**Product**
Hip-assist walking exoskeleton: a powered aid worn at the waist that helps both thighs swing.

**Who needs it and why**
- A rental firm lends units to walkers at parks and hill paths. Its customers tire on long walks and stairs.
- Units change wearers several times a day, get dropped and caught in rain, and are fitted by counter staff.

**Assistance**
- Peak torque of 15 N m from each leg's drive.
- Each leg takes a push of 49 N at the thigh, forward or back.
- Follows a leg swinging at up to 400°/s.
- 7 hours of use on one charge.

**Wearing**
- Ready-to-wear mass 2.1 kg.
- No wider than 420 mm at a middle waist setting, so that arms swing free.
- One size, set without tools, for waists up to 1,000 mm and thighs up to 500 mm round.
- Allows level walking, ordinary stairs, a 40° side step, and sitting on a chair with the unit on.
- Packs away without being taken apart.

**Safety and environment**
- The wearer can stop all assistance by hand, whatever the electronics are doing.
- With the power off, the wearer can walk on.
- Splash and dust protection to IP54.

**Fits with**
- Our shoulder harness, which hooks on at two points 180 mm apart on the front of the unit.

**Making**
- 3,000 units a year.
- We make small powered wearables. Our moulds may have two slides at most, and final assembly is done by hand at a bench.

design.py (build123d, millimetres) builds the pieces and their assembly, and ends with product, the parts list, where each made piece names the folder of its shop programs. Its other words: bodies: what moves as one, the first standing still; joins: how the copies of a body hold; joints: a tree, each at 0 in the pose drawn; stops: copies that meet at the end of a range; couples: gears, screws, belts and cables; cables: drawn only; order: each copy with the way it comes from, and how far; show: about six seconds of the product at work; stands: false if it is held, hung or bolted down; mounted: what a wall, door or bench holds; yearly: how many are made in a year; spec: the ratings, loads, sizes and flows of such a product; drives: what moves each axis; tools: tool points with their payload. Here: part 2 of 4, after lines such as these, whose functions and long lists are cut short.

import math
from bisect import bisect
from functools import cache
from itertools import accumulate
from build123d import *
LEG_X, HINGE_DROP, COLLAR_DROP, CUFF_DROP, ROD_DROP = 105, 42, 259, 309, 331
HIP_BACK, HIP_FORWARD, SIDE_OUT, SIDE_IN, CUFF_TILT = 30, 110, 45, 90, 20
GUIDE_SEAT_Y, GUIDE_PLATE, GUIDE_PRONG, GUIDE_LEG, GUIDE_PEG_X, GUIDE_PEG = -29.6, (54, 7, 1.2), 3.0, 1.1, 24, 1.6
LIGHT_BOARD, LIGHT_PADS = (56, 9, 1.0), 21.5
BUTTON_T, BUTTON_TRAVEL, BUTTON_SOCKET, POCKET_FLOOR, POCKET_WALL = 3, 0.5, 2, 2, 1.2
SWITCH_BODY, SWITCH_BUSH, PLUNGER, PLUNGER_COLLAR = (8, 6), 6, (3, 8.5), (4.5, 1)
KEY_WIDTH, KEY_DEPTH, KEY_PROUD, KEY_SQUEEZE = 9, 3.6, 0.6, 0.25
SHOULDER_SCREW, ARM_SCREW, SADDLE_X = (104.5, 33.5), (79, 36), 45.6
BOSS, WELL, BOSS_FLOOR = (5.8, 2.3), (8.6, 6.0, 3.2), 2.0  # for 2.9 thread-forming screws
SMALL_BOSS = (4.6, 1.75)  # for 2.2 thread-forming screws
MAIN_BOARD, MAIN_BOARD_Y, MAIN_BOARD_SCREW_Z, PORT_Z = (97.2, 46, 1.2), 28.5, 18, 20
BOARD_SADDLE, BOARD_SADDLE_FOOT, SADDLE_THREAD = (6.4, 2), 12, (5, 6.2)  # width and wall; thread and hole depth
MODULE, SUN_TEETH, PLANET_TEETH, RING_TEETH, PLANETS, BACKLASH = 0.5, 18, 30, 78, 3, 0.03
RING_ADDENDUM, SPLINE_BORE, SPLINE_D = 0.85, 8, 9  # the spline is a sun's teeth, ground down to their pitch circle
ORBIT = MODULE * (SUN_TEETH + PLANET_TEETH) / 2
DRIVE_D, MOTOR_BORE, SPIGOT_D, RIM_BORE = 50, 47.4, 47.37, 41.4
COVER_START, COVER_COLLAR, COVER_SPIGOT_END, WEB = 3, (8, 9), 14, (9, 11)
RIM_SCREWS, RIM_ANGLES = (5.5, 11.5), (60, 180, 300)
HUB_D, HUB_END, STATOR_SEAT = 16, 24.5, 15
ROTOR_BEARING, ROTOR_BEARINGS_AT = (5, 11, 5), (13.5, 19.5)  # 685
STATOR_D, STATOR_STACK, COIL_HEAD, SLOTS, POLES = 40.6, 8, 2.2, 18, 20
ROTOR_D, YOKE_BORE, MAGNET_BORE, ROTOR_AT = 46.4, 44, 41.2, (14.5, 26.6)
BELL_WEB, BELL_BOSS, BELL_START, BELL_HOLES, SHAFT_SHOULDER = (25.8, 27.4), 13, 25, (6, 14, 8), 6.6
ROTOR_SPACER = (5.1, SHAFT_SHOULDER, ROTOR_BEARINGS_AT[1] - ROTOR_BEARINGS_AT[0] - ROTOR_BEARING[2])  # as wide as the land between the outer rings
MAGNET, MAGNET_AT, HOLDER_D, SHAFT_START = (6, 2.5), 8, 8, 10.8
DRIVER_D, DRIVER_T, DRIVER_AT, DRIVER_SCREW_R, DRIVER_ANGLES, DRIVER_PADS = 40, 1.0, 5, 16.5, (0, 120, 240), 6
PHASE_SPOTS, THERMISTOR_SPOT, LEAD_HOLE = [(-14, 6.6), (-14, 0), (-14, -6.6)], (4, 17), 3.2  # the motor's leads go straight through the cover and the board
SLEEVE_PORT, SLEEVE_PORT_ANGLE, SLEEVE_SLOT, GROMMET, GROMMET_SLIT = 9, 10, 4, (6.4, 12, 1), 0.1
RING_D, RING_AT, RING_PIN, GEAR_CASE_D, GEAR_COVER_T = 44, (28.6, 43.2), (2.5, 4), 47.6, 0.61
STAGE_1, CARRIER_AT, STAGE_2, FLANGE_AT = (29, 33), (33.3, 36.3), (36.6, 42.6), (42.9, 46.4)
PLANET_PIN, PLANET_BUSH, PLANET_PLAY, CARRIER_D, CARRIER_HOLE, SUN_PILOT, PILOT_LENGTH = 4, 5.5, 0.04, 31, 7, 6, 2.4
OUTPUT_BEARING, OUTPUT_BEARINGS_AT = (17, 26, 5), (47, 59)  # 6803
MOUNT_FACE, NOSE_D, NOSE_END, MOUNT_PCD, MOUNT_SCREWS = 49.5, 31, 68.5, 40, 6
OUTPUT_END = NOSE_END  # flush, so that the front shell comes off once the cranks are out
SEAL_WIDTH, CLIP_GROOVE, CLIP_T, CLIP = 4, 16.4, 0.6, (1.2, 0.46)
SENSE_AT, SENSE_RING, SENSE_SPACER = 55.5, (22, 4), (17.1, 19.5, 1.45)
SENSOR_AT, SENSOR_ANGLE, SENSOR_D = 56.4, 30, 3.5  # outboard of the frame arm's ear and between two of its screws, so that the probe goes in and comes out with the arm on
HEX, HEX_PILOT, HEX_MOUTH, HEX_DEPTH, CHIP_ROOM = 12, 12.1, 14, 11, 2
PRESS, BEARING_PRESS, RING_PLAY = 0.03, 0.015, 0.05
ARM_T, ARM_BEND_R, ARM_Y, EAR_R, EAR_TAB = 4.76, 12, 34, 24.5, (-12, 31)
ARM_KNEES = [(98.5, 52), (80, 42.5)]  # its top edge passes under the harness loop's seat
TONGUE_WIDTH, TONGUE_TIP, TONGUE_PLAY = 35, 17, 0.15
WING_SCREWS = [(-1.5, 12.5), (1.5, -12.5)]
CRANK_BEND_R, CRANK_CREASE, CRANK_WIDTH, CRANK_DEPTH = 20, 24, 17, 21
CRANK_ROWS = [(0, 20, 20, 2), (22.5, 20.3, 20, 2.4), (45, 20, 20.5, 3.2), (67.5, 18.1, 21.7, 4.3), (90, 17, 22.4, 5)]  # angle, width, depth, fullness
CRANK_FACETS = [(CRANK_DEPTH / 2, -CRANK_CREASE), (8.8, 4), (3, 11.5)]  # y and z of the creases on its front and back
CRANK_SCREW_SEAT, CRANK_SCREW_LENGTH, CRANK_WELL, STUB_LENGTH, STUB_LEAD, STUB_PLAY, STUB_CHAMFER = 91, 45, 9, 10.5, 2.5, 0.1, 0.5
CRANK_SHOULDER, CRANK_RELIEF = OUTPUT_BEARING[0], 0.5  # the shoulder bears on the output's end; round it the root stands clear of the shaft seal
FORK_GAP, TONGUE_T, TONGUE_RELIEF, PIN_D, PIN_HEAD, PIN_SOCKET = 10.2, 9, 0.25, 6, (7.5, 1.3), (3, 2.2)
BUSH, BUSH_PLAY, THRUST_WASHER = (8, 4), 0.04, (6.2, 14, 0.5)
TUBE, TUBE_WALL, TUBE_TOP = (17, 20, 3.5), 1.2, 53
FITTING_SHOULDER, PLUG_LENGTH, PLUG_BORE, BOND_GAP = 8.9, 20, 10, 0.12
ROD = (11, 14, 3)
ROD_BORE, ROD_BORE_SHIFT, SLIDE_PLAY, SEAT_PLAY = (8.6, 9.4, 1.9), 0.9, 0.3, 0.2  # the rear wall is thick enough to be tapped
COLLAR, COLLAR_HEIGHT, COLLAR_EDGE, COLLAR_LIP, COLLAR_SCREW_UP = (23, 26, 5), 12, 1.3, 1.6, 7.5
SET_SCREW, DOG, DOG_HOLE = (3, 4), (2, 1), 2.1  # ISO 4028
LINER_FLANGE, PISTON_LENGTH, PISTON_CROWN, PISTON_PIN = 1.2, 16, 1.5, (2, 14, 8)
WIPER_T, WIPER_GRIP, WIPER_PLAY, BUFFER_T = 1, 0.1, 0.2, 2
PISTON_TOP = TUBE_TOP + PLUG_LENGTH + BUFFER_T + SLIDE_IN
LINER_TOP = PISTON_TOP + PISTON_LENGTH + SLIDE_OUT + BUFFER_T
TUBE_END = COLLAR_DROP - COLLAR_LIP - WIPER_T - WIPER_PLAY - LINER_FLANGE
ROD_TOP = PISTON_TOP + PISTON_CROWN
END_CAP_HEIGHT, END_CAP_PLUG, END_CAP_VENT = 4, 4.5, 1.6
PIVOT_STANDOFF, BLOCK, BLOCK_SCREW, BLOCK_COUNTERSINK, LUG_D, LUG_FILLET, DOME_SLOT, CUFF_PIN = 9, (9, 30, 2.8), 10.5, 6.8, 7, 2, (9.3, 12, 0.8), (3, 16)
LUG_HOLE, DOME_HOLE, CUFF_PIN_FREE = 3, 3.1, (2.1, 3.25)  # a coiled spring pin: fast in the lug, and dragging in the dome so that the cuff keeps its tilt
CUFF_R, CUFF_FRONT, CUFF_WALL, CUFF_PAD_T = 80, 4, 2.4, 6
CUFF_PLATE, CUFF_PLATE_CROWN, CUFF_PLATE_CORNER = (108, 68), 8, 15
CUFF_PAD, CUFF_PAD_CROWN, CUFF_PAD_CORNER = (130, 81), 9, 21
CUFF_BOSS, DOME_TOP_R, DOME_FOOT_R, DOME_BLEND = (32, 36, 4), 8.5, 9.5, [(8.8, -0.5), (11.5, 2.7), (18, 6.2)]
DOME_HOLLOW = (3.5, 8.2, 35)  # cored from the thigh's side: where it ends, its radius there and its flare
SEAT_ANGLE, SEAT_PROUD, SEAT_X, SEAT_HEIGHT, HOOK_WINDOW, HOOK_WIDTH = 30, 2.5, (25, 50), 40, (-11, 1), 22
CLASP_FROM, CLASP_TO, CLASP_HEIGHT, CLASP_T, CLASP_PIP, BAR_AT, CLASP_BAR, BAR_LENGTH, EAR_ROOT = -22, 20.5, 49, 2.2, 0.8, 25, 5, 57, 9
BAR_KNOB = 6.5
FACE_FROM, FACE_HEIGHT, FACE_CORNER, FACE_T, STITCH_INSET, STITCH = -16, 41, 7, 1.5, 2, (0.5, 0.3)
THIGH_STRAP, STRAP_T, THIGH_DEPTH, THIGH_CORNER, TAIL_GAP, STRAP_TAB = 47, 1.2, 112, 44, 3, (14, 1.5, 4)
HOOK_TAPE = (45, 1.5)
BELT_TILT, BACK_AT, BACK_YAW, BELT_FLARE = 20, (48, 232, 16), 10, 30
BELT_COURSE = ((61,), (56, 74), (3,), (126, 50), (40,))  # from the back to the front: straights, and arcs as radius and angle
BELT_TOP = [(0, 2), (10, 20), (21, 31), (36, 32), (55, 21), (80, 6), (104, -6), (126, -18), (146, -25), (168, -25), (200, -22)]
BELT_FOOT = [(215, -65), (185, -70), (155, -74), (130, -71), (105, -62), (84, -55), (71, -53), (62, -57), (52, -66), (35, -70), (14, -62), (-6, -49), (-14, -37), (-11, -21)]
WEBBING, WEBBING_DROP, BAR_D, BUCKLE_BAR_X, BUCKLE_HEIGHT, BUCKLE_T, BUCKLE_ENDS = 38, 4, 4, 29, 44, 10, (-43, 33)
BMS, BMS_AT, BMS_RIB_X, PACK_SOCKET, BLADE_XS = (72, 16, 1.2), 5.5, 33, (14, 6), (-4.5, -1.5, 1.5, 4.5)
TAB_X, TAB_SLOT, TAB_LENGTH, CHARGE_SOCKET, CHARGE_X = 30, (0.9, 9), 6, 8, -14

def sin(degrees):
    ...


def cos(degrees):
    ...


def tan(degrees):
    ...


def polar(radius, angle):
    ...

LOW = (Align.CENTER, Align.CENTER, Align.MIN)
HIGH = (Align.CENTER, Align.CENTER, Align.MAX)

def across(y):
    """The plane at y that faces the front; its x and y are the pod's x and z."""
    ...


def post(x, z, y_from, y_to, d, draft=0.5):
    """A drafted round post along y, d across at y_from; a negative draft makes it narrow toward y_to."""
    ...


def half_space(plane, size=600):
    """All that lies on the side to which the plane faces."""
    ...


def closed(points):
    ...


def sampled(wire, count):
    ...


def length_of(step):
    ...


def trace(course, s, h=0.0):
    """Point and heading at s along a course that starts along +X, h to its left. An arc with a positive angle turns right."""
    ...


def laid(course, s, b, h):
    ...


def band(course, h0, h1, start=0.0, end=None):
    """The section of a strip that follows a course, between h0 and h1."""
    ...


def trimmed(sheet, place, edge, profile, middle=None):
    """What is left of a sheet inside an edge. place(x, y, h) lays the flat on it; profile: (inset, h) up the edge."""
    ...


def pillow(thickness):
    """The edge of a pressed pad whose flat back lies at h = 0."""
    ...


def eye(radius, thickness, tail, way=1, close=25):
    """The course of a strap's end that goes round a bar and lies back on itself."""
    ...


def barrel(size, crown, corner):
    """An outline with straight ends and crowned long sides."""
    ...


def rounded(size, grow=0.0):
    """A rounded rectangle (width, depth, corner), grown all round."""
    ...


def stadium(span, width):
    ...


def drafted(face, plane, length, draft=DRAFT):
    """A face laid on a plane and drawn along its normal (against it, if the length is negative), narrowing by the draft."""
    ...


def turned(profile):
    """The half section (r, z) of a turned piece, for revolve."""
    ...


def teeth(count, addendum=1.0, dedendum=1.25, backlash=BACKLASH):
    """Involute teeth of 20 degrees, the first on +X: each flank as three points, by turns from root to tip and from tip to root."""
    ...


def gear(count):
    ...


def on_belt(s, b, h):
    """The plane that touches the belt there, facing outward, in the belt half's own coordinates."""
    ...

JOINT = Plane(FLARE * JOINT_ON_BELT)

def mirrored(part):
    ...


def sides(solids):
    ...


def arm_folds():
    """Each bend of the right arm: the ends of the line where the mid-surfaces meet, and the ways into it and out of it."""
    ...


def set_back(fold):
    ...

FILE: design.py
def arm_panels():
    """The mid-surfaces of the ear, the arm and the tongue."""
    first, second = arm_folds()
    before = lambda fold: [p - fold[2] * set_back(fold) for p in fold[:2]]
    after = lambda fold: [p + fold[3] * set_back(fold) for p in fold[:2]]
    with BuildSketch(Plane.YZ.offset(first[0].X)) as ear:
        Circle(EAR_R)
        corner = Vector(before(first)[0].Y, EAR_TAB[1])
        with Locations((corner.X, 0)):
            Rectangle(EAR_R, 2 * EAR_R, align=(Align.MIN, Align.CENTER), mode=Mode.SUBTRACT)
        tangent = polar(EAR_R, math.degrees(math.atan2(corner.Y, corner.X) + math.acos(EAR_R / corner.length)))
        Polygon((0, EAR_TAB[0]), (corner.X, EAR_TAB[0]), corner, tangent, align=None)
        Circle(NOSE_D / 2 + 0.1, mode=Mode.SUBTRACT)
        with PolarLocations(MOUNT_PCD / 2, MOUNT_SCREWS, 30):
            Circle(1.7, mode=Mode.SUBTRACT)
    web = across(first[0].Y)
    with BuildSketch(web) as arm:
        Polygon(*[(p.X, p.Z) for p in (after(first)[1], after(first)[0], *before(second))], *ARM_KNEES, align=None)
        with Locations(ARM_SCREW, SHOULDER_SCREW):
            Circle(WELL[2] / 2, mode=Mode.SUBTRACT)
    middle = JOINT.offset(-ARM_T / 2)
    with BuildSketch(middle) as tongue:
        low, high = ((p.X, p.Y) for p in map(middle.to_local_coords, after(second)))
        half = TONGUE_WIDTH / 2
        Polygon(high, low, (low[0] - 4, half), (-TONGUE_TIP, half), (-TONGUE_TIP, -half), (high[0] - 4, -half), align=None)
        fillet(tongue.vertices().sort_by(Axis.X)[:2], 2)
        with Locations(*[(x, -y) for x, y in WING_SCREWS]):
            Circle(1.5, mode=Mode.SUBTRACT)  # M3
    return ear.sketch.face(), arm.sketch.face(), tongue.sketch.face()


@cache
def make_frame_arm_right():
    with BuildPart() as arm:
        for panel in arm_panels():
            extrude(panel, ARM_T / 2, both=True)
        for fold in arm_folds():
            low, high, into, out = fold
            inward = (out - into * out.dot(into)).normalized()
            a, b = low - into * set_back(fold), high - into * set_back(fold)
            strip = Face(Wire.make_polygon([a - inward * ARM_T / 2, b - inward * ARM_T / 2, b + inward * ARM_T / 2, a + inward * ARM_T / 2]))
            revolve(strip, Axis(a + inward * (ARM_BEND_R + ARM_T / 2), into.cross(out)), into.get_angle(out))
    return arm.part


def make_frame_arm_left():
    return mirrored(make_frame_arm_right())


# ================================================================ boards
def board(size, holes, hole_d, corner=1.5):
    with BuildPart() as plate:
        with BuildSketch():
            RectangleRounded(size[0], size[1], corner)
            if holes:
                with Locations(*holes):
                    Circle(hole_d / 2, mode=Mode.SUBTRACT)
        extrude(amount=size[2])
    return plate.part


MAIN_BOARD_SCREWS = [(side * SADDLE_X, way * MAIN_BOARD_SCREW_Z) for side in (-1, 1) for way in (-1, 1)]


def make_main_board():
    return board(MAIN_BOARD, MAIN_BOARD_SCREWS, 2.4, 3)


def make_light_board():
    return board(LIGHT_BOARD, [(-GUIDE_PEG_X, 0), (GUIDE_PEG_X, 0)], GUIDE_PEG + 0.1)


SADDLE_SEAT = GEAR_CASE_D / 2 + BOARD_SADDLE[1] + 0.1


def make_board_saddle():
    """It carries one end of the main board on a drive's housing. The origin is on the hip axis."""
    (width, wall), r = BOARD_SADDLE, GEAR_CASE_D / 2
    round_housing = lambda radius: Solid.make_cylinder(radius, 2 * width, Plane.YZ.offset(-width))
    with BuildPart() as part:
        add(drafted(stadium(2 * MAIN_BOARD_SCREW_Z, width).rotate(Axis.Z, 90), across(BOARD_SADDLE_FOOT), BOARD_SADDLE_FOOT - MAIN_BOARD_Y))
        add(round_housing(r + wall), mode=Mode.INTERSECT)
        add([post(0, way * MAIN_BOARD_SCREW_Z, MAIN_BOARD_Y, BOARD_SADDLE_FOOT, SMALL_BOSS[0]) for way in (1, -1)])
        add(post(0, 0, SADDLE_SEAT, r, width - 1))
        add([post(0, way * MAIN_BOARD_SCREW_Z, MAIN_BOARD_Y, BOARD_SADDLE_FOOT, SMALL_BOSS[1], -0.5) for way in (1, -1)], mode=Mode.SUBTRACT)
        add([round_housing(r), post(0, 0, r - 1, MAIN_BOARD_Y, 2.7)], mode=Mode.SUBTRACT)
    return part.part


def make_protection_board():
    with BuildPart() as plate:
        add(board(BMS, [], 0, BMS[1] / 2 - 1))
        with BuildSketch():
            with GridLocations(2 * TAB_X, 0, 2, 1):
                SlotOverall(TAB_SLOT[1], TAB_SLOT[0], rotation=90)
        extrude(amount=BMS[2], mode=Mode.SUBTRACT)
    return plate.part


def make_driver_board():
    with BuildPart() as plate:
        with BuildSketch():
            Circle(DRIVER_D / 2)
            with Locations(*[polar(DRIVER_SCREW_R, angle) for angle in DRIVER_ANGLES]):
                Circle(1.1, mode=Mode.SUBTRACT)
        extrude(amount=DRIVER_T)
    return plate.part


# ================================================================ drive (z along the hip axis, x down)
def radial(angle, z, radius):
    """A place on the drive's side whose z points outward."""
    return Plane((*polar(radius, angle), z), x_dir=(0, 0, 1), z_dir=(*polar(1, angle), 0)).location


def bushing(bore, outside, start, end, edge=0.3):
    """The half section of a plain ring with broken edges."""
    a, b = bore / 2, outside / 2
    return [(a + edge, start), (b - edge, start), (b, start + edge), (b, end - edge), (b - edge, end), (a + edge, end), (a, end - edge), (a, start + edge)]


def housing_profile():
    start, (ring_start, ring_end), (first, second) = COVER_COLLAR[1], RING_AT, OUTPUT_BEARINGS_AT
    seat, width, nose, case = (OUTPUT_BEARING[1] - BEARING_PRESS) / 2, OUTPUT_BEARING[2], NOSE_D / 2, GEAR_CASE_D / 2
    outside = [(DRIVE_D / 2, start), (DRIVE_D / 2, ring_start + 1), (case, ring_start + 2.2), (case, MOUNT_FACE - 0.4), (case - 0.4, MOUNT_FACE), (nose, MOUNT_FACE), (nose, NOSE_END - 1), (nose - 1, NOSE_END)]
    inside = [(seat + 0.4, NOSE_END), (seat, NOSE_END - 0.7), (seat, second), (seat - 0.8, second), (seat - 0.8, first + width), (seat, first + width), (seat, first + 0.3), (seat + 0.3, first),
              (CARRIER_D / 2 + 1, first), (CARRIER_D / 2 + 1, ring_end), (RING_D / 2, ring_end), (RING_D / 2, ring_start + 0.7), (RING_D / 2 + 0.4, ring_start), (MOTOR_BORE / 2, ring_start),
              (MOTOR_BORE / 2, start + 0.3), (MOTOR_BORE / 2 + 0.3, start)]
    return outside + inside


RING_PIN_AT = sum(CARRIER_AT) / 2  # between the two stages, where no planet runs
SADDLE_ANGLES = (90, 270)  # one looks back on the left drive, the other on the right
MOUNT_HOLES = [polar(MOUNT_PCD / 2, 360 * k / MOUNT_SCREWS) for k in range(MOUNT_SCREWS)]


def make_drive_housing():
    with BuildPart() as housing:
        revolve(turned(housing_profile()), Axis.Z)
        with Locations(*[(x, y, RING_AT[1]) for x, y in MOUNT_HOLES]):
            Cylinder(1.5, MOUNT_FACE - RING_AT[1], align=LOW, mode=Mode.SUBTRACT)  # M3
        with Locations(*[radial(angle, RIM_SCREWS[1], DRIVE_D / 2) for angle in RIM_ANGLES]):
            Cylinder(1.35, 6, mode=Mode.SUBTRACT)
        with Locations(*[radial(angle, RING_PIN_AT, RING_D / 2) for angle in RIM_ANGLES]):
            Cylinder(RING_PIN[0] / 2, 8, mode=Mode.SUBTRACT)
        with Locations(radial(SENSOR_ANGLE, SENSOR_AT, NOSE_D / 2)):
            Cylinder(SENSOR_D / 2, 8, mode=Mode.SUBTRACT)
        with Locations(*[radial(angle, SADDLE_X, GEAR_CASE_D / 2) for angle in SADDLE_ANGLES]):
            Cylinder(1.25, SADDLE_THREAD[0], align=HIGH, mode=Mode.SUBTRACT)  # M2.5
            Cylinder(1.025, SADDLE_THREAD[1], align=HIGH, mode=Mode.SUBTRACT)
    return housing.part


def motor_cover_profile():
    spigot, rim, seat, hub, width = SPIGOT_D / 2, RIM_BORE / 2, (ROTOR_BEARING[1] - BEARING_PRESS) / 2, HUB_D / 2, ROTOR_BEARING[2]
    first, second = ROTOR_BEARINGS_AT
    return [(rim, COVER_START), (spigot - 0.4, COVER_START), (spigot, COVER_START + 0.4), (spigot, COVER_COLLAR[0]), (DRIVE_D / 2, COVER_COLLAR[0]), (DRIVE_D / 2, COVER_COLLAR[1]), (spigot, COVER_COLLAR[1]),
            (spigot, COVER_SPIGOT_END - 0.4), (spigot - 0.4, COVER_SPIGOT_END), (rim, COVER_SPIGOT_END), (rim, WEB[1]), (hub + 1, WEB[1]), (hub + 1, STATOR_SEAT), (hub, STATOR_SEAT),
            (hub, HUB_END - 0.4), (hub - 0.4, HUB_END), (seat + 0.3, HUB_END), (seat, HUB_END - 0.3), (seat, second), (seat - 0.7, second), (seat - 0.7, first + width), (seat, first + width),
            (seat, WEB[0] + 0.3), (seat + 0.3, WEB[0]), (rim, WEB[0])]


def make_motor_cover():
    with BuildPart() as cover:
        revolve(turned(motor_cover_profile()), Axis.Z)
        with Locations(*[radial(angle, z, (SPIGOT_D + RIM_BORE) / 4) for angle in RIM_ANGLES for z in RIM_SCREWS]):
            Cylinder(1.25, 4, mode=Mode.SUBTRACT)  # M2.5
        with Locations(*[(*polar(DRIVER_SCREW_R, angle), WEB[0]) for angle in DRIVER_ANGLES]):
            Cylinder(1, WEB[1] - WEB[0], align=LOW, mode=Mode.SUBTRACT)  # M2
        with Locations(*[(x, y, WEB[0]) for x, y in (*PHASE_SPOTS, THERMISTOR_SPOT)]):
            Cylinder(LEAD_HOLE / 2, WEB[1] - WEB[0], align=LOW, mode=Mode.SUBTRACT)
    return cover.part


def sleeve_profile():
    return bushing(MOTOR_BORE, DRIVE_D, -COVER_COLLAR[0], COVER_COLLAR[0])


def make_centre_sleeve():
    """The port is open to the right end, so that the drives' leads are laid in sideways with their plugs on."""
    with BuildPart() as sleeve:
        revolve(turned(sleeve_profile()), Axis.Z)
        with Locations(*[radial(angle, way * RIM_SCREWS[0], DRIVE_D / 2) for angle in RIM_ANGLES for way in (1, -1)]):
            Cylinder(1.35, 6, mode=Mode.SUBTRACT)
        with Locations(radial(SLEEVE_PORT_ANGLE, 0, DRIVE_D / 2)):
            Cylinder(SLEEVE_PORT / 2, 6, mode=Mode.SUBTRACT)
            Box(SLEEVE_PORT, SLEEVE_SLOT, 6, align=(Align.MIN, Align.CENTER, Align.CENTER), mode=Mode.SUBTRACT)
    return sleeve.part


def make_grommet():
    """Slit on one side, so that it goes round the leads once they lie in the port."""
    bore, flange, thickness = GROMMET
    with BuildPart() as grommet:
        Cylinder(flange / 2, thickness, align=LOW)
        Cylinder(SLEEVE_PORT / 2 + 0.15, (DRIVE_D - MOTOR_BORE) / 2, align=HIGH)
        Cylinder(bore / 2, flange, mode=Mode.SUBTRACT)
        Box(flange, GROMMET_SLIT, flange, align=(Align.MAX, Align.CENTER, Align.CENTER), mode=Mode.SUBTRACT)
    return grommet.part


SUN_TIP = MODULE * (SUN_TEETH + 2) / 2
PLANET_TIP = MODULE * (PLANET_TEETH + 2) / 2


def rotor_shaft_profile():
    journal, shoulder, seat = ROTOR_BEARING[0] / 2, SHAFT_SHOULDER / 2, (SPLINE_D + PRESS) / 2
    return [(0, SHAFT_START), (journal - 0.3, SHAFT_START), (journal, SHAFT_START + 0.3), (journal, HUB_END), (shoulder, HUB_END), (shoulder, BELL_START), (seat - 0.3, BELL_START), (seat, BELL_START + 0.4),
            (seat, BELL_WEB[1]), (SUN_TIP, BELL_WEB[1]), (SUN_TIP, STAGE_1[1]), (0, STAGE_1[1])]


def toothed(profile, count, start, end):
    """A turned blank whose teeth are cut between start and end."""
    with BuildPart() as wheel:
        revolve(turned(profile), Axis.Z)
        with BuildSketch(Plane.XY.offset(start)):
            Circle(MODULE * count)
            add(gear(count), mode=Mode.SUBTRACT)
        extrude(amount=end - start, mode=Mode.SUBTRACT)
    return wheel.part


def spline_teeth():
    """The broached bore that a sun's spline is pressed into: the lands centre it, and the flanks drive without play."""
    return [point for flank in teeth(SUN_TEETH, 0, (SPLINE_D - SPLINE_BORE) / 2 / MODULE) for point in flank]


def make_rotor_shaft():
    return toothed(rotor_shaft_profile(), SUN_TEETH, BELL_START, STAGE_1[1])


def second_sun_profile():
    spigot, pilot, end = (SPLINE_D + PRESS) / 2, SUN_PILOT / 2 - 0.025, FLANGE_AT[0] + PILOT_LENGTH - 0.3
    return [(0, CARRIER_AT[0] + 0.1), (spigot - 0.25, CARRIER_AT[0] + 0.1), (spigot, CARRIER_AT[0] + 0.5), (spigot, CARRIER_AT[1]), (SUN_TIP, CARRIER_AT[1]), (SUN_TIP, STAGE_2[1] + 0.1), (pilot, STAGE_2[1] + 0.1), (pilot, end - 0.3), (pilot - 0.3, end), (0, end)]


def make_second_sun():
    return toothed(second_sun_profile(), SUN_TEETH, CARRIER_AT[0] + 0.1, STAGE_2[1] + 0.1)


def planet(width):
    with BuildPart() as wheel:
        extrude(gear(PLANET_TEETH), width, dir=(0, 0, 1))
        Cylinder(PLANET_BUSH / 2, width, align=LOW, mode=Mode.SUBTRACT)
    return wheel.part


def make_first_planet():
    return planet(STAGE_1[1] - STAGE_1[0])


def make_second_planet():
    return planet(STAGE_2[1] - STAGE_2[0])


def ring_teeth():
    """The outline of the ring gear's inside; a tooth points at the middle from +X."""
    turn = 180 / RING_TEETH
    return [(x * cos(turn) - y * sin(turn), x * sin(turn) + y * cos(turn)) for flank in teeth(RING_TEETH, 1.25, RING_ADDENDUM, -BACKLASH) for x, y in flank]

def ring_profile():
    """A slip fit: it is turned in its wet retaining compound until the three pins enter."""
    r, (start, end) = (RING_D - RING_PLAY) / 2, RING_AT
    return [(0, start), (r, start), (r, end - 0.6), (r - 0.35, end), (0, end)]


def make_ring_gear():
    start, end = RING_AT
    with BuildPart() as ring:
        revolve(turned(ring_profile()), Axis.Z)
        with BuildSketch(Plane.XY.offset(start)):
            Polygon(*ring_teeth(), align=None)
        extrude(amount=end - start, mode=Mode.SUBTRACT)
        with Locations(*[radial(angle, RING_PIN_AT, RING_D / 2) for angle in RIM_ANGLES]):
            Cylinder(RING_PIN[0] / 2, 8, mode=Mode.SUBTRACT)
    return ring.part


PLANET_SPOTS = [polar(ORBIT, 360 * k / PLANETS) for k in range(PLANETS)]
LIGHTENING_SPOTS = [polar(ORBIT - 1.5, 360 * (k + 0.5) / PLANETS) for k in range(PLANETS)]
PIN_HOLE = PLANET_PIN - PRESS


def make_first_carrier():
    with BuildPart() as carrier:
        with BuildSketch(Plane.XY.offset(CARRIER_AT[0])):
            Circle(CARRIER_D / 2 + 0.5)
            Polygon(*spline_teeth(), align=None, mode=Mode.SUBTRACT)
            with Locations(*PLANET_SPOTS):
                Circle(PIN_HOLE / 2, mode=Mode.SUBTRACT)
            with Locations(*LIGHTENING_SPOTS):
                Circle(CARRIER_HOLE / 2, mode=Mode.SUBTRACT)
        extrude(amount=CARRIER_AT[1] - CARRIER_AT[0])
    return carrier.part


CLIP_AT = OUTPUT_BEARINGS_AT[1] + OUTPUT_BEARING[2]
SOCKET_FLOOR = OUTPUT_END - HEX_DEPTH - CHIP_ROOM


def output_profile():
    flange, shaft, (start, end) = CARRIER_D / 2 + 0.5, OUTPUT_BEARING[0] / 2, FLANGE_AT
    return [(SUN_PILOT / 2, start), (flange, start), (flange, end), (shaft + 1, end), (shaft + 1, OUTPUT_BEARINGS_AT[0]), (shaft, OUTPUT_BEARINGS_AT[0]), (shaft, CLIP_AT), (CLIP_GROOVE / 2, CLIP_AT),
            (CLIP_GROOVE / 2, CLIP_AT + CLIP_T), (shaft, CLIP_AT + CLIP_T), (shaft, OUTPUT_END - 0.7), (shaft - 0.4, OUTPUT_END), (HEX_MOUTH / 2, OUTPUT_END), (HEX_PILOT / 2, OUTPUT_END - 0.5),
            (HEX_PILOT / 2, SOCKET_FLOOR), (2.5, SOCKET_FLOOR), (2.5, start + PILOT_LENGTH), (SUN_PILOT / 2, start + PILOT_LENGTH)]  # M5


def make_output_carrier():
    with BuildPart() as carrier:
        revolve(turned(output_profile()), Axis.Z)
        with BuildSketch(Plane.XY.offset(OUTPUT_END)):
            RegularPolygon(HEX / 2, 6, major_radius=False)
        extrude(amount=-HEX_DEPTH, mode=Mode.SUBTRACT)
        with Locations(*[(x, y, FLANGE_AT[0]) for x, y in PLANET_SPOTS]):
            Cylinder(PIN_HOLE / 2, FLANGE_AT[1] - FLANGE_AT[0], align=LOW, mode=Mode.SUBTRACT)
    return carrier.part


def bell_profile():
    boss, spigot = BELL_BOSS / 2, YOKE_BORE / 2 - 0.02
    return [(0, BELL_START), (boss, BELL_START), (boss, BELL_WEB[0]), (spigot, BELL_WEB[0]), (spigot, ROTOR_AT[1]), (ROTOR_D / 2, ROTOR_AT[1]), (ROTOR_D / 2, BELL_WEB[1]), (0, BELL_WEB[1])]


def make_rotor_bell():
    with BuildPart() as bell:
        revolve(turned(bell_profile()), Axis.Z)
        with BuildSketch(Plane.XY.offset(BELL_START)):
            Polygon(*spline_teeth(), align=None)
        extrude(amount=BELL_WEB[1] - BELL_START, mode=Mode.SUBTRACT)
        with Locations((0, 0, BELL_WEB[0])), PolarLocations(BELL_HOLES[1], BELL_HOLES[0]):
            Cylinder(BELL_HOLES[2] / 2, BELL_WEB[1] - BELL_WEB[0], align=LOW, mode=Mode.SUBTRACT)
    return bell.part


def make_rotor_spacer():
    """Between the rotor bearings' inner rings, so that shaft and magnet holder are pressed home against solid metal and not through the balls."""
    return ring(*ROTOR_SPACER)


def magnet_holder_profile():
    pocket, bore, end = MAGNET[0] / 2 + 0.05, (ROTOR_BEARING[0] - PRESS) / 2, ROTOR_BEARINGS_AT[0]
    return [(pocket, MAGNET_AT), (HOLDER_D / 2, MAGNET_AT), (HOLDER_D / 2, end - 0.7), (HOLDER_D / 2 - 0.7, end), (bore, end), (bore, MAGNET_AT + MAGNET[1]), (pocket, MAGNET_AT + MAGNET[1])]


def make_magnet_holder():
    with BuildPart() as holder:
        revolve(turned(magnet_holder_profile()), Axis.Z)
    return holder.part


def make_magnet_spacer():
    """One on each side holds the output's magnet under its probe, clear of the bearings' steel."""
    return ring(*SENSE_SPACER)


GEAR_COVER = (2 * SUN_TIP + 1, MOTOR_BORE - 0.4)


def ring(bore, outside, width, start=0.0):
    with BuildPart() as part:
        with BuildSketch(Plane.XY.offset(start)):
            Circle(outside / 2)
            if bore:
                Circle(bore / 2, mode=Mode.SUBTRACT)
        extrude(amount=width)
    return part.part


def make_gear_cover():
    return ring(*GEAR_COVER, GEAR_COVER_T, RING_AT[0] - GEAR_COVER_T)


def make_stator():
    yoke, shoe = HUB_D / 2 + 2.5, STATOR_D / 2 - 1.2
    with BuildPart() as stator:
        with BuildSketch(Plane.XY.offset(STATOR_SEAT)):
            Circle(STATOR_D / 2)
            Circle(shoe, mode=Mode.SUBTRACT)
            with PolarLocations(shoe, SLOTS, 180 / SLOTS):
                Rectangle(4, 1.2, mode=Mode.SUBTRACT)
            with PolarLocations((yoke + shoe) / 2, SLOTS):
                Rectangle(shoe - yoke + 1, 2)
            Circle(yoke)
            Circle(HUB_D / 2 + 0.02, mode=Mode.SUBTRACT)
        extrude(amount=STATOR_STACK)
        with BuildSketch(Plane.XY.offset(STATOR_SEAT - COIL_HEAD)):
            with PolarLocations(0, SLOTS):
                Polygon((yoke + 0.6, -1.7), (shoe - 0.6, -2.8), (shoe - 0.6, 2.8), (yoke + 0.6, 1.7), align=None)
        extrude(amount=STATOR_STACK + 2 * COIL_HEAD)
    return stator.part


def make_rotor_ring():
    with BuildPart() as rotor:
        add(ring(YOKE_BORE, ROTOR_D, ROTOR_AT[1] - ROTOR_AT[0], ROTOR_AT[0]))
        with BuildSketch(Plane.XY.offset(STATOR_SEAT - 0.5)):
            with PolarLocations(MAGNET_BORE / 2, POLES):
                Rectangle((YOKE_BORE - MAGNET_BORE) / 2 + 0.2, 5.2, align=(Align.MIN, Align.CENTER))
        extrude(amount=STATOR_STACK + 1)
    return rotor.part


def bearing_rings(size):
    bore, outside, width = size
    race = bore + 0.32 * (outside - bore)
    with BuildPart() as outer:
        revolve(turned(bushing(race + 0.3, outside, 0, width, 0.2)), Axis.Z)
    return ring(bore, race, width), outer.part


def make_retaining_ring():
    with BuildPart() as clip:
        add(ring(CLIP_GROOVE, CLIP_GROOVE + 2 * CLIP[0], CLIP[1]))
        Box(CLIP_GROOVE, 2, 4, align=(Align.MIN, Align.CENTER, Align.CENTER), mode=Mode.SUBTRACT)
    return clip.part


def make_shaft_seal():
    shaft, bore, end = OUTPUT_BEARING[0] / 2, OUTPUT_BEARING[1] / 2, SEAL_WIDTH
    with BuildPart() as seal:
        revolve(turned([(bore, 0), (bore, end), (shaft + 1, end), (shaft, 1.2), (shaft, 0.6), (shaft + 0.7, 0.6), (shaft + 1.5, end - 0.9), (bore - 1, end - 0.9), (bore - 1, 0)]), Axis.Z)
    return seal.part


# ================================================================ standard parts
def screw(d, length, head_d, head_h, drive, style):
    """The origin is under the head, or on top of a countersunk one; the shank points to -z."""
    r, head = d / 2, head_d / 2
    point = [(0, -length), (0.2, -length), (r, -length + 0.8 * d)] if style == "tapping" else [(0, -length), (r - 0.12 * d, -length), (r, -length + 0.12 * d)]
    crown = {"cap": [(r, 0), (head, 0), (head, 0.9 * head_h), (head - 0.1 * head_h, head_h)], "flat": [(r, -head_h), (head, 0)],
             "button": [(r, 0), (head, 0), (head, 0.15 * head_h), (0.8 * head, 0.62 * head_h), (0.42 * head, head_h)]}.get(style, [(r, 0), (head, 0), (head, 0.5 * head_h), (0.64 * head, head_h)])
    top = crown[-1][1]
    with BuildPart() as part:
        revolve(turned([*point, *crown, (0, top)]), Axis.Z)
        with BuildSketch(Plane.XY.offset(top)):
            if style in ("pan", "tapping"):
                Rectangle(drive, drive / 4)
                Rectangle(drive / 4, drive)
            else:
                RegularPolygon(drive / 2, 6, major_radius=False)
        extrude(amount=-0.55 * head_h, mode=Mode.SUBTRACT)
    return part.part


def set_screw():
    """The origin is on its top; the dog points to -z."""
    (d, length), (dog, dog_length) = SET_SCREW, DOG
    with BuildPart() as part:
        revolve(turned([(0, -length), (dog / 2, -length), (dog / 2, dog_length - length), (d / 2, dog_length - length), (d / 2, -0.3), (d / 2 - 0.3, 0), (0, 0)]), Axis.Z)
        with BuildSketch():
            RegularPolygon(d / 4, 6, major_radius=False)
        extrude(amount=-0.4 * length, mode=Mode.SUBTRACT)
    return part.part


def dowel(d, length):
    with BuildPart() as pin:
        Cylinder(d / 2, length, align=LOW)
        chamfer(pin.edges().filter_by(GeomType.CIRCLE), d / 10)
    return pin.part


def rivet(d, grip):
    with BuildPart() as part:
        revolve(turned([(0, 0.5 * d), (0.55 * d, 0.4 * d), (0.85 * d, 0), (d / 2, 0), (d / 2, -grip), (0.75 * d, -grip), (0.75 * d, -grip - 0.5 * d), (0, -grip - 0.5 * d)]), Axis.Z)
    return part.part


def block(size, align=LOW):
    with BuildPart() as part:
        Box(*size, align=align)
    return part.part


PLUNGER_FOOT = POCKET_FLOOR + BUTTON_TRAVEL + BUTTON_SOCKET - PLUNGER[1]


def make_switch():
    """The origin is on its shoulder. Its spring keeps the plunger's collar against the top of the chamber."""
    with BuildPart() as case:
        Cylinder(SWITCH_BODY[0] / 2, SWITCH_BODY[1], align=HIGH)
        Cylinder(SWITCH_BUSH / 2 - 0.03, POCKET_FLOOR - 0.1, align=LOW)
        with Locations((0, 0, PLUNGER_FOOT + PLUNGER_COLLAR[1])):
            Cylinder(PLUNGER[0] / 2 + 0.03, PLUNGER[1], align=LOW, mode=Mode.SUBTRACT)
            Cylinder(PLUNGER_COLLAR[0] / 2 + 0.05, PLUNGER_COLLAR[1] + BUTTON_TRAVEL + 0.2, align=HIGH, mode=Mode.SUBTRACT)
    return case.part


def make_switch_plunger():
    with BuildPart() as plunger:
        with Locations((0, 0, PLUNGER_FOOT)):
            Cylinder(PLUNGER[0] / 2, PLUNGER[1], align=LOW)
            Cylinder(PLUNGER_COLLAR[0] / 2, PLUNGER_COLLAR[1], align=LOW)
    return plunger.part


def plug_nose(size, grip=0.0):
    """The part of a plug that lies in its socket; the rib on top keys it."""
    width, depth, height, _ = size
    with BuildPart() as nose:
        with Locations((0, 0, height / 2)):
            Box(width - 1.2 + grip, 0.6 * depth, 0.55 * height + grip, align=(Align.CENTER, Align.MAX, Align.CENTER))
        with Locations((width / 5, 0, 0.75 * height)):
            Box(0.6, 0.6 * depth, 0.14 * height, align=(Align.CENTER, Align.MAX, Align.MIN))
    return nose.part


def make_socket(size):
    """It lies on the board; its mouth is at the origin and looks along y."""
    with BuildPart() as socket:
        Box(*size[:3], align=(Align.CENTER, Align.MAX, Align.MIN))
        add(plug_nose(size), mode=Mode.SUBTRACT)
    return socket.part


def make_plug(size):
    width, _, height, grip = size
    with BuildPart() as plug:
        add(plug_nose(size, PRESS))
        with Locations((0, 0, height / 2)):
            Box(width - 0.6, grip, height - 0.4, align=(Align.CENTER, Align.MIN, Align.CENTER))
    return plug.part


def make_key(length):
    """A key with its own switch and lamp, in a soft skin that the two shells squeeze."""
    with BuildPart() as key:
        with BuildSketch(Plane.XY.offset(KEY_PROUD)):
            SlotOverall(length, KEY_WIDTH)
        extrude(amount=-KEY_DEPTH)
        chamfer(key.edges().group_by(Axis.Z)[-1], 0.5)
        with BuildSketch(Plane.XY.offset(KEY_PROUD)):
            with GridLocations(length - KEY_WIDTH - 2, 0, 2 if length > 3 * KEY_WIDTH else 1, 1):
                SlotOverall(KEY_WIDTH, KEY_WIDTH - 3.5)
        extrude(amount=0.3)
    return key.part


# ================================================================ leg (the right one; z up, x outward, the origin on the hip axis over the rod)
def crank_section(angle, width, depth, fullness):
    """Both halves lean in from the middle, for the forging dies."""
    plane = Plane((-CRANK_BEND_R + CRANK_BEND_R * sin(angle), 0, -CRANK_BEND_R + CRANK_BEND_R * cos(angle)), x_dir=(sin(angle), 0, cos(angle)), z_dir=(cos(angle), 0, -sin(angle)))
    lean, edges = tan(3) * depth / 2, []
    for way in (1, -1):
        turns = [math.degrees(math.atan2(sin(a) ** (fullness / 2), math.copysign(abs(cos(a)) ** (fullness / 2), cos(a)))) for a in (k * 180 / 12 for k in range(1, 12))]
        rise = [sin(t) ** (2 / fullness) for t in turns]
        points = [((width / 2 - lean * r) * math.copysign(abs(cos(t)) ** (2 / fullness), cos(t)), way * depth / 2 * r) for t, r in zip(turns, rise)]
        ends = [Vector(-tan(3), way * k) * 2.5 for k in (1, -1)]
        edges.append(Edge.make_spline([(width / 2, 0), *points, (-width / 2, 0)], ends, parameters=list(range(13)), scale=False))
    return plane * Wire(edges)


def crank_forging(root=OUTPUT_END - LEG_X, foot=HINGE_DROP + CRANK_WIDTH / 2):
    """The root, the bend and the fork's block, before they are machined. Front and back are flattened in three facets."""
    sections = [crank_section(*row) for row in CRANK_ROWS]
    lead = Solid.make_loft([Pos(CRANK_BEND_R + root, 0, 0) * sections[0], sections[0]], ruled=True)
    block = Solid.make_loft([sections[-1], Pos(0, 0, CRANK_BEND_R - foot) * sections[-1]], ruled=True)
    side = [(CRANK_DEPTH / 2, -foot - 1), *CRANK_FACETS]
    facets = Solid.extrude(Face(Wire.make_polygon([(root - 1, way * y, z) for way in (1, -1) for y, z in side[::way]])), (CRANK_WIDTH - root, 0, 0))
    return (lead + Solid.make_loft(sections) + block) & facets


FORK_FLOOR = HINGE_DROP - CRANK_WIDTH / 2 - 0.05


def stub_hexagon(over):
    with BuildSketch() as sketch:
        RegularPolygon((HEX + over) / 2, 6, major_radius=False, rotation=30)
    return sketch.face()


def make_crank():
    """Its stub is a press fit in the output's socket, so the torque reverses without play. The tip is a slip fit: it guides the stub until the screw bites and draws it home."""
    face, radius = OUTPUT_END - LEG_X, CRANK_WIDTH / 2
    with BuildPart() as crank:
        add(crank_forging(face + CRANK_RELIEF, HINGE_DROP + radius + 1))
        with Locations(Plane.YZ.offset(face)):
            Cylinder(CRANK_SHOULDER / 2, CRANK_RELIEF, align=LOW)
        with BuildSketch(Plane.XZ):
            with Locations((0, -HINGE_DROP)):
                Rectangle(3 * radius, 2 * radius, align=(Align.CENTER, Align.MAX))
                Circle(radius + 0.1, mode=Mode.SUBTRACT)
        extrude(amount=CRANK_DEPTH, both=True, mode=Mode.SUBTRACT)
        with Locations((0, 0, -FORK_FLOOR)):
            Box(3 * radius, FORK_GAP, 3 * radius, align=HIGH, mode=Mode.SUBTRACT)
        extrude(Plane.YZ.offset(face) * stub_hexagon(PRESS), STUB_LENGTH - STUB_LEAD, dir=(-1, 0, 0))
        extrude(Plane.YZ.offset(face) * stub_hexagon(-STUB_PLAY), STUB_LENGTH, dir=(-1, 0, 0))
        chamfer(crank.faces().sort_by(Axis.X)[0].edges(), STUB_CHAMFER)
        with Locations(Plane.YZ.offset(CRANK_SCREW_SEAT - LEG_X)):
            Cylinder(CRANK_WELL / 2, CRANK_BEND_R + radius, align=LOW, mode=Mode.SUBTRACT)
            Cylinder(2.75, CRANK_SCREW_LENGTH, align=HIGH, mode=Mode.SUBTRACT)
        with Locations(Plane.XZ.shift_origin((0, 0, -HINGE_DROP))):
            Cylinder(BUSH[0] / 2, 2 * CRANK_DEPTH, mode=Mode.SUBTRACT)
    return crank.part


PIN_LENGTH, PIN_THREAD, PIN_DRILL, PIN_PILOT = CRANK_DEPTH - 2 * PIN_HEAD[1], 7.2, 9, (3.1, 3)


def hinge_pin_profile():
    shank, head, top = PIN_D / 2, PIN_HEAD[0] / 2, PIN_HEAD[1]
    return [(shank - 0.3, -PIN_LENGTH), (shank, 0.8 - PIN_LENGTH), (shank, 0), (head, 0), (head, top - 0.3), (head - 0.3, top), (PIN_PILOT[0] / 2, top), (PIN_PILOT[0] / 2, top - PIN_PILOT[1]), (0, top - PIN_PILOT[1])]


def make_hinge_pin():
    """Pressed into the tongue, it turns in a bush in each cheek. A key holds it while the screw is tightened on its end."""
    core, tip = 1.65, PIN_DRILL - PIN_LENGTH
    bore = [(0, tip + core / tan(59)), (core, tip), (core, PIN_THREAD - PIN_LENGTH), (2, PIN_THREAD - PIN_LENGTH), (2, -PIN_LENGTH)]  # M4
    with BuildPart() as pin:
        revolve(turned(hinge_pin_profile() + bore), Axis.Z)
        with BuildSketch(Plane.XY.offset(PIN_HEAD[1])):
            RegularPolygon(PIN_SOCKET[0] / 2, 6, major_radius=False)
        extrude(amount=-PIN_SOCKET[1], mode=Mode.SUBTRACT)
    return pin.part


TUBE_BORE = (TUBE[0] - 2 * TUBE_WALL, TUBE[1] - 2 * TUBE_WALL, TUBE[2] - TUBE_WALL)


def tongue_corner():
    return CRANK_WIDTH / 2, CRANK_WIDTH / 2 * (1 - sin(SIDE_OUT)) / cos(SIDE_OUT)


def on_tongue(angle):
    """The round end lies a little low, clear of the fork's floor."""
    x, z = polar(CRANK_WIDTH / 2, angle)
    return x, z - TONGUE_RELIEF


def tongue_outline():
    """Round on the side to which the leg folds; the corner on the other side meets the fork's floor at the outward stop."""
    half = CRANK_WIDTH / 2
    with BuildSketch() as sketch:
        with BuildLine():
            Polyline(on_tongue(180), (-half, -FITTING_SHOULDER), (half, -FITTING_SHOULDER), tongue_corner(), on_tongue(90 - SIDE_OUT))
            ThreePointArc(on_tongue(90 - SIDE_OUT), on_tongue(90), on_tongue(180))
        make_face()
    return sketch.face()


def make_hinge_fitting():
    """The origin is on the hinge pin."""
    top = HINGE_DROP - TUBE_TOP
    with BuildPart() as fitting:
        extrude(Plane.XZ * tongue_outline(), TONGUE_T / 2, both=True)
        extrude(Pos(0, 0, top) * rounded(TUBE), -top - FITTING_SHOULDER)
        extrude(Pos(0, 0, top) * rounded(TUBE_BORE, -BOND_GAP), -PLUG_LENGTH)
        chamfer(fitting.edges().group_by(Axis.Z)[0], 0.5)
        with Locations((0, 0, top - PLUG_LENGTH)):
            Cylinder(PLUG_BORE / 2, PLUG_LENGTH - 2, align=LOW, mode=Mode.SUBTRACT)
        with Locations(Plane.XZ):
            Cylinder((PIN_D - PRESS) / 2, TONGUE_T, mode=Mode.SUBTRACT)
    return fitting.part


COLLAR_SCREWS = [Plane((way * (TUBE[0] / 2 + SET_SCREW[1] - DOG[1]), 0, COLLAR_SCREW_UP - COLLAR_DROP), x_dir=(0, 1, 0), z_dir=(way, 0, 0)) for way in (-1, 1)]


def make_outer_tube():
    with BuildPart() as tube:
        extrude(Pos(0, 0, -TUBE_END) * rounded(TUBE), TUBE_END - TUBE_TOP)
        extrude(Pos(0, 0, -TUBE_END) * rounded(TUBE_BORE), TUBE_END - TUBE_TOP, mode=Mode.SUBTRACT)
        with Locations(*COLLAR_SCREWS):
            Cylinder(DOG_HOLE / 2, TUBE[0] / 2, align=HIGH, mode=Mode.SUBTRACT)
    return tube.part


def collar_blank():
    foot = Plane.XY.offset(-COLLAR_DROP)
    with BuildPart() as collar:
        add(drafted(rounded(COLLAR, 0.1), foot.offset(COLLAR_HEIGHT), -COLLAR_HEIGHT, 1))
        fillet(collar.edges().group_by(Axis.Z)[0] + collar.edges().group_by(Axis.Z)[-1], COLLAR_EDGE)
        add(drafted(rounded(TUBE, SLIDE_PLAY / 2), foot.offset(COLLAR_LIP), COLLAR_HEIGHT, -1.5), mode=Mode.SUBTRACT)
        add(drafted(rounded(ROD, 0.4), foot, COLLAR_HEIGHT, -3), mode=Mode.SUBTRACT)
    return collar.part


def make_collar():
    """A set screw lies flush in each side, with its dog in the tube's wall; the back is smooth, since the cuff passes it."""
    with BuildPart() as collar:
        add(collar_blank())
        with Locations(*COLLAR_SCREWS):
            Cylinder(SET_SCREW[0] / 2, TUBE[0] / 2, mode=Mode.SUBTRACT)  # M3
    return collar.part


def make_slide_liner():
    """The lower guide: the collar traps its flange on the tube's end."""
    foot = Plane.XY.offset(-TUBE_END)
    with BuildPart() as liner:
        extrude(foot * rounded(TUBE), -LINER_FLANGE)
        add(drafted(rounded(TUBE_BORE, -SEAT_PLAY / 2), foot, TUBE_END - LINER_TOP, 0.5))
        add(drafted(rounded(ROD, SLIDE_PLAY / 2), foot.offset(-LINER_FLANGE), TUBE_END, -0.5), mode=Mode.SUBTRACT)
    return liner.part


def wiper_outline():
    return rounded(TUBE) - rounded(ROD, -WIPER_GRIP)


def make_wiper():
    """Its light drag on the rod keeps the leg from running out under its own weight."""
    with BuildPart() as wiper:
        extrude(wiper_outline(), WIPER_T, dir=(0, 0, 1))
    return wiper.part


def make_stop_buffer():
    """One lies at each end of the piston's travel."""
    with BuildPart() as buffer:
        extrude(rounded(TUBE_BORE, 0.05) - rounded(ROD, 0.2), BUFFER_T, dir=(0, 0, 1))
        chamfer(buffer.edges().group_by(Axis.Z)[-1], 0.4)
    return buffer.part


PISTON_PIN_AT = Plane.YZ.shift_origin((0, 0, -ROD_TOP - PISTON_PIN[2]))


def piston_blank():
    """Widest at its crown, so that it bears as far from the liner as it can."""
    crown = Plane.XY.offset(-PISTON_TOP)
    with BuildPart() as piston:
        add(drafted(rounded(TUBE_BORE, -SLIDE_PLAY / 2), crown, -PISTON_LENGTH, 0.5))
        add(drafted(rounded(ROD, SEAT_PLAY / 2), Plane.XY.offset(-ROD_TOP), -PISTON_LENGTH, -0.5), mode=Mode.SUBTRACT)
        with Locations((0, 0, -ROD_TOP)):
            Cylinder(2, 3 * PISTON_CROWN, mode=Mode.SUBTRACT)
    return piston.part


def make_slide_piston():
    """The upper guide, pinned over the rod's end; it is the stop both ways."""
    with BuildPart() as piston:
        add(piston_blank())
        with Locations(PISTON_PIN_AT):
            Cylinder(PISTON_PIN[0] / 2, TUBE[0], mode=Mode.SUBTRACT)
    return piston.part


def rod_bore(grow=0.0):
    return Pos(0, -ROD_BORE_SHIFT) * rounded(ROD_BORE, grow)


def make_inner_rod():
    with BuildPart() as rod:
        extrude(Pos(0, 0, -ROD_DROP) * rounded(ROD), ROD_DROP - ROD_TOP)
        extrude(Pos(0, 0, -ROD_DROP) * rod_bore(), ROD_DROP - ROD_TOP, mode=Mode.SUBTRACT)
        with Locations(PISTON_PIN_AT):
            Cylinder(PISTON_PIN[0] / 2 - 0.01, TUBE[0], mode=Mode.SUBTRACT)
        with Locations(*[Plane((0, 0, way * BLOCK_SCREW - CUFF_DROP), z_dir=(0, 1, 0)) for way in (1, -1)]):
            Cylinder(1.5, ROD[1], align=LOW, mode=Mode.SUBTRACT)  # M3
    return rod.part


def make_end_cap():
    foot = Plane.XY.offset(-ROD_DROP)
    with BuildPart() as cap:
        add(drafted(rounded(ROD, 0.2), foot, -END_CAP_HEIGHT, 2))
        fillet(cap.edges().group_by(Axis.Z)[0], 1.5)
        add(drafted(rod_bore(-SEAT_PLAY / 2), foot, END_CAP_PLUG, 1))
        add(drafted(rod_bore(-1.5), foot.offset(END_CAP_PLUG), -END_CAP_PLUG - END_CAP_HEIGHT + 2, 1.5), mode=Mode.SUBTRACT)
        with Locations((0, 0, -ROD_DROP)):  # the telescope breathes through the piston, the rod and this hole
            Cylinder(END_CAP_VENT / 2, END_CAP_HEIGHT, align=HIGH, mode=Mode.SUBTRACT)
    return cap.part


# ================================================================ cuff (the origin is its pivot)
PIVOT_Y = ROD[1] / 2 + PIVOT_STANDOFF
BLOCK_FACE = PIVOT_STANDOFF - BLOCK[2]
DOME_TOP = (BLOCK_FACE - 0.05 - DOME_TOP_R * sin(CUFF_TILT)) / cos(CUFF_TILT)  # its rim meets the block at full tilt
THIGH_Y = CUFF_FRONT + CUFF_R
# The right strap seat: x toward the strap, y up, z outward.
SEAT = Plane(((CUFF_R + SEAT_PROUD) * sin(SEAT_ANGLE), THIGH_Y - (CUFF_R + SEAT_PROUD) * cos(SEAT_ANGLE), 0), x_dir=(cos(SEAT_ANGLE), sin(SEAT_ANGLE), 0), z_dir=(sin(SEAT_ANGLE), -cos(SEAT_ANGLE), 0))


def block_outline():
    """The base and the lug, seen along the pin."""
    with BuildSketch() as sketch:
        with Locations((-PIVOT_STANDOFF, 0)):
            RectangleRounded(BLOCK[2], BLOCK[1], 0.5, align=(Align.MIN, Align.CENTER))
        Rectangle(BLOCK_FACE, LUG_D, align=(Align.MAX, Align.CENTER))
        Circle(LUG_D / 2)
        fillet([v for v in sketch.vertices() if abs(v.X + BLOCK_FACE) < 0.01 and abs(v.Y) < LUG_D], LUG_FILLET)
    return sketch.face()


def make_cuff_block():
    """The lug is as wide as the base, since it takes the cuff's twist about the leg: 40 N at a strap's bar make 27 MPa at its root."""
    with BuildPart() as part:
        extrude(Plane.YZ * block_outline(), BLOCK[0] / 2, both=True)
        with Locations(Plane.YZ):
            Cylinder(LUG_HOLE / 2, BLOCK[0], mode=Mode.SUBTRACT)
        with Locations(*[Plane((0, -BLOCK_FACE, way * BLOCK_SCREW), z_dir=(0, 1, 0)) for way in (1, -1)]):
            CounterSinkHole(1.6, BLOCK_COUNTERSINK / 2, BLOCK[2], 90)
    return part.part


def thigh(radius):
    return Solid.make_cylinder(radius, 2 * CUFF_PAD[1], Plane((0, THIGH_Y, -CUFF_PAD[1])))


def seat_prism(grow):
    middle, y = sum(SEAT_X) / 2, SEAT.origin.Y + 14
    return drafted(rounded((SEAT_X[1] - SEAT_X[0], SEAT_HEIGHT, 4), grow), across(y).shift_origin((middle, y, 0)), 32, 1)


def dome_hollow(deeper=0.0):
    y, radius, flare = DOME_HOLLOW
    return post(0, 0, y - deeper, y + CUFF_FRONT + CUFF_WALL, 2 * radius, flare)


def cuff_plate_blank():
    with BuildPart() as plate:
        add(drafted(barrel(CUFF_PLATE, CUFF_PLATE_CROWN, CUFF_PLATE_CORNER), across(CUFF_FRONT + 26), 40, 0.5))
        add(thigh(CUFF_R), mode=Mode.INTERSECT)
        add(drafted(rounded(CUFF_BOSS), across(CUFF_FRONT + 3), 6, 2) & thigh(CUFF_R + 0.8))
        add(Solid.make_cone(DOME_TOP_R, DOME_FOOT_R, DOME_TOP + CUFF_FRONT, Plane((0, -DOME_TOP, 0), z_dir=(0, 1, 0))))
        with BuildSketch():
            with BuildLine():
                blend = ThreePointArc(*DOME_BLEND)
                Polyline(blend @ 0, (0, DOME_BLEND[0][1]), (0, CUFF_FRONT + CUFF_WALL), (DOME_BLEND[2][0], CUFF_FRONT + CUFF_WALL), blend @ 1)
            make_face()
        revolve(axis=Axis.Y)
        add(sides([seat_prism(0) - half_space(SEAT)]))
        add(thigh(CUFF_R - CUFF_WALL), mode=Mode.SUBTRACT)
        add(sides([seat_prism(-CUFF_WALL) - half_space(SEAT.offset(-CUFF_WALL))]), mode=Mode.SUBTRACT)
        near, far = (SEAT.from_local_coords((s, 0, 0)).X for s in HOOK_WINDOW)
        add(sides([Solid.make_box(far - near, 40, HOOK_WIDTH + 0.4, Plane((near, -5, -HOOK_WIDTH / 2 - 0.2)))]), mode=Mode.SUBTRACT)
        add([drafted(rounded(DOME_SLOT), across(-DOME_TOP), -15, -0.5), dome_hollow()], mode=Mode.SUBTRACT)
    return plate.part


def make_cuff_plate():
    with BuildPart() as plate:
        add(cuff_plate_blank())
        with Locations(Plane.YZ):
            Cylinder(DOME_HOLE / 2, 3 * DOME_FOOT_R, mode=Mode.SUBTRACT)
    return plate.part


def make_cuff_pad():
    back = CUFF_R - CUFF_WALL
    place = lambda s, z, h: Vector((back + h) * math.sin(s / back), THIGH_Y - (back + h) * math.cos(s / back), z)
    with BuildPart() as pad:
        add(trimmed(thigh(back).rotate(Axis((0, THIGH_Y, 0), (0, 0, 1)), 90) - thigh(back - CUFF_PAD_T).rotate(Axis((0, THIGH_Y, 0), (0, 0, 1)), 90), place,
                    sampled(barrel(CUFF_PAD, CUFF_PAD_CROWN, CUFF_PAD_CORNER).outer_wire(), 48), pillow(CUFF_PAD_T)))
    return pad.part


def face_outline(grow=0.0):
    with BuildSketch() as sketch:
        with Locations((FACE_FROM - grow, 0)):
            Rectangle(CLASP_TO - 1 - FACE_FROM + 2 * grow, FACE_HEIGHT + 2 * grow, align=(Align.MIN, Align.CENTER))
        ends = sketch.vertices().group_by(Axis.X)
        fillet(ends[0], FACE_CORNER + grow)
        fillet(sketch.vertices().group_by(Axis.X)[-1], max(1 + grow, 0.5))
    return sketch.face()

def make_strap_clasp():
    """Hooks into the cuff plate's window and slides outward, the way the strap pulls, until its pip drops in."""
    web_end, under = HOOK_WINDOW[1] - 0.1, CUFF_WALL + 0.2
    inner, tip = THIGH_STRAP / 2 + 0.3, BAR_AT + CLASP_BAR / 2 + 0.8
    ear = [(EAR_ROOT, CLASP_HEIGHT / 2), (EAR_ROOT, inner - 2), (CLASP_TO, inner - 2), (CLASP_TO + 0.8, inner), (tip, inner), (tip, BAR_LENGTH / 2), (CLASP_TO, BAR_LENGTH / 2)]
    with BuildPart() as clasp:
        with BuildSketch() as plate:
            with Locations((CLASP_FROM, 0)):
                RectangleRounded(CLASP_TO - CLASP_FROM, CLASP_HEIGHT, 2, align=(Align.MIN, Align.CENTER))
            for way in (1, -1):
                Polygon(*[(x, way * y) for x, y in ear][::way], align=None)
            fillet(plate.vertices().group_by(Axis.X)[-1], 2)
        extrude(amount=CLASP_T)
        extrude(Pos(0, 0, CLASP_T) * (face_outline(1.6) - face_outline(0.2)) & Pos(CLASP_TO, 0, 0) * Solid.make_box(60, 60, 10, Plane((-60, -30, 0))), 1, dir=(0, 0, 1))
        with Locations(Plane((BAR_AT, 0, CLASP_T / 2), z_dir=(0, 1, 0))):
            Cylinder(CLASP_BAR / 2, BAR_LENGTH - 4)
        with Locations(*[Plane((BAR_AT, way * (BAR_LENGTH / 2 - 2), CLASP_T / 2), z_dir=(0, 0, 1)) for way in (1, -1)]):
            Sphere(BAR_KNOB / 2)
        with BuildSketch(Plane.XZ):
            Polygon((web_end - 2, 0), (web_end - 1.9, -under - 1.6), (web_end + 4.4, -under - 1.6), (web_end + 4.4, -under), (web_end, -under), (web_end, 0), align=None)
            Polygon((HOOK_WINDOW[0] + 0.2, 0), (HOOK_WINDOW[0] + 1, -CLASP_PIP), (HOOK_WINDOW[0] + 1.6, -CLASP_PIP), (HOOK_WINDOW[0] + 3.4, 0), align=None)
        extrude(amount=HOOK_WIDTH / 2, both=True)
        with Locations((web_end, 0, 0)):
            Box(5, HOOK_WIDTH + 1, CLASP_T, align=(Align.MIN, Align.CENTER, Align.MIN), mode=Mode.SUBTRACT)
    return clasp.part


def make_clasp_face():
    """Laminated cloth, with a seam line round its edge."""
    with BuildPart() as face:
        extrude(face_outline(), FACE_T, dir=(0, 0, 1))
        extrude(Pos(0, 0, FACE_T) * (face_outline(STITCH[0] / 2 - STITCH_INSET) - face_outline(-STITCH[0] / 2 - STITCH_INSET)), STITCH[1], dir=(0, 0, -1), mode=Mode.SUBTRACT)
    return face.part


BAR = SEAT.from_local_coords((BAR_AT, 0, CLASP_T / 2))
THIGH_EYE_R, EYE_R = ((bar + STRAP_T) / 2 + 0.05 for bar in (CLASP_BAR, BAR_D))
TAIL_LAYER, TAIL_RUN = STRAP_T + HOOK_TAPE[1] + 0.05, BAR.X - THIGH_EYE_R - THIGH_CORNER - TAIL_GAP / 2
HOOK_LAYER = TAIL_LAYER - (STRAP_T + HOOK_TAPE[1]) / 2
HOOK_COURSE = ((TAIL_RUN,), (THIGH_CORNER + HOOK_LAYER, math.degrees((HOOK_TAPE[0] - TAIL_RUN) / (THIGH_CORNER + HOOK_LAYER))))


def thigh_course():
    """From one tail behind the thigh, round a bar, the thigh and the other bar, to the other tail; and where it starts."""
    side, end, corner = THIGH_DEPTH - THIGH_CORNER - BAR.Y, eye(THIGH_EYE_R, STRAP_T, 0, -1)[:-1], THIGH_CORNER + TAIL_LAYER
    closing, angle = end[-1]
    # From the eye the tail leans out a little, to pass over its hook tape.
    apart = Vector(THIGH_CORNER + STRAP_T + 0.1 + closing, side + trace(end, sum(map(length_of, end)))[0].X)
    run = math.sqrt(apart.length**2 - (closing + corner) ** 2)
    lean = math.degrees(math.atan2(apart.Y, apart.X) - math.atan2(run, closing + corner))
    half = ((THIGH_CORNER, 90), (side,), *end[:-1], (closing, angle + lean), (run,), (corner, -90 - lean), (TAIL_RUN,))
    course = (*half[::-1], (2 * TAIL_RUN + TAIL_GAP,), *half)
    return course, Pos(-TAIL_GAP / 2, THIGH_DEPTH + TAIL_LAYER) * Rot(0, 0, 180)


def make_thigh_strap():
    """Firm webbing with a loop pile on its outer face. Its tails are drawn tight round the bars and pressed back on it; let out, they fit thighs up to 560 round."""
    with BuildPart() as strap:
        extrude(band(thigh_course()[0], -STRAP_T / 2, STRAP_T / 2), THIGH_STRAP / 2, both=True)
    return strap.part


def make_hook_tape():
    """Sewn on the inner face of a tail's end, with its hooks in the strap's pile: 21 cm2 hold about 150 N."""
    with BuildPart() as tape:
        extrude(band(HOOK_COURSE, -HOOK_TAPE[1] / 2, HOOK_TAPE[1] / 2), THIGH_STRAP / 2, both=True)
    return tape.part


def tab_outline():
    return rounded((STRAP_TAB[0], THIGH_STRAP, STRAP_TAB[2]))


def make_strap_tab():
    """The grip by which a tail is peeled off."""
    with BuildPart() as tab:
        extrude(tab_outline(), STRAP_TAB[1], dir=(0, 0, 1))
    return tab.part


# ================================================================ belt (the right half in its own coordinates; the left half is its mirror)
def along_belt(s, b, h):
    return laid(BELT_COURSE, s, b, h)


def belt_edge(end):
    return closed([*BELT_TOP, *end, *BELT_FOOT])


def through_belt(s, b, d):
    return Solid.make_cylinder(d / 2, 14, on_belt(s, b, -3))


def back_to_flat(u, w):
    """A place on the back pad, measured along and above its middle, in the belt's flat."""
    return u * cos(BELT_FLARE) + w * sin(BELT_FLARE), w * cos(BELT_FLARE) - u * sin(BELT_FLARE)
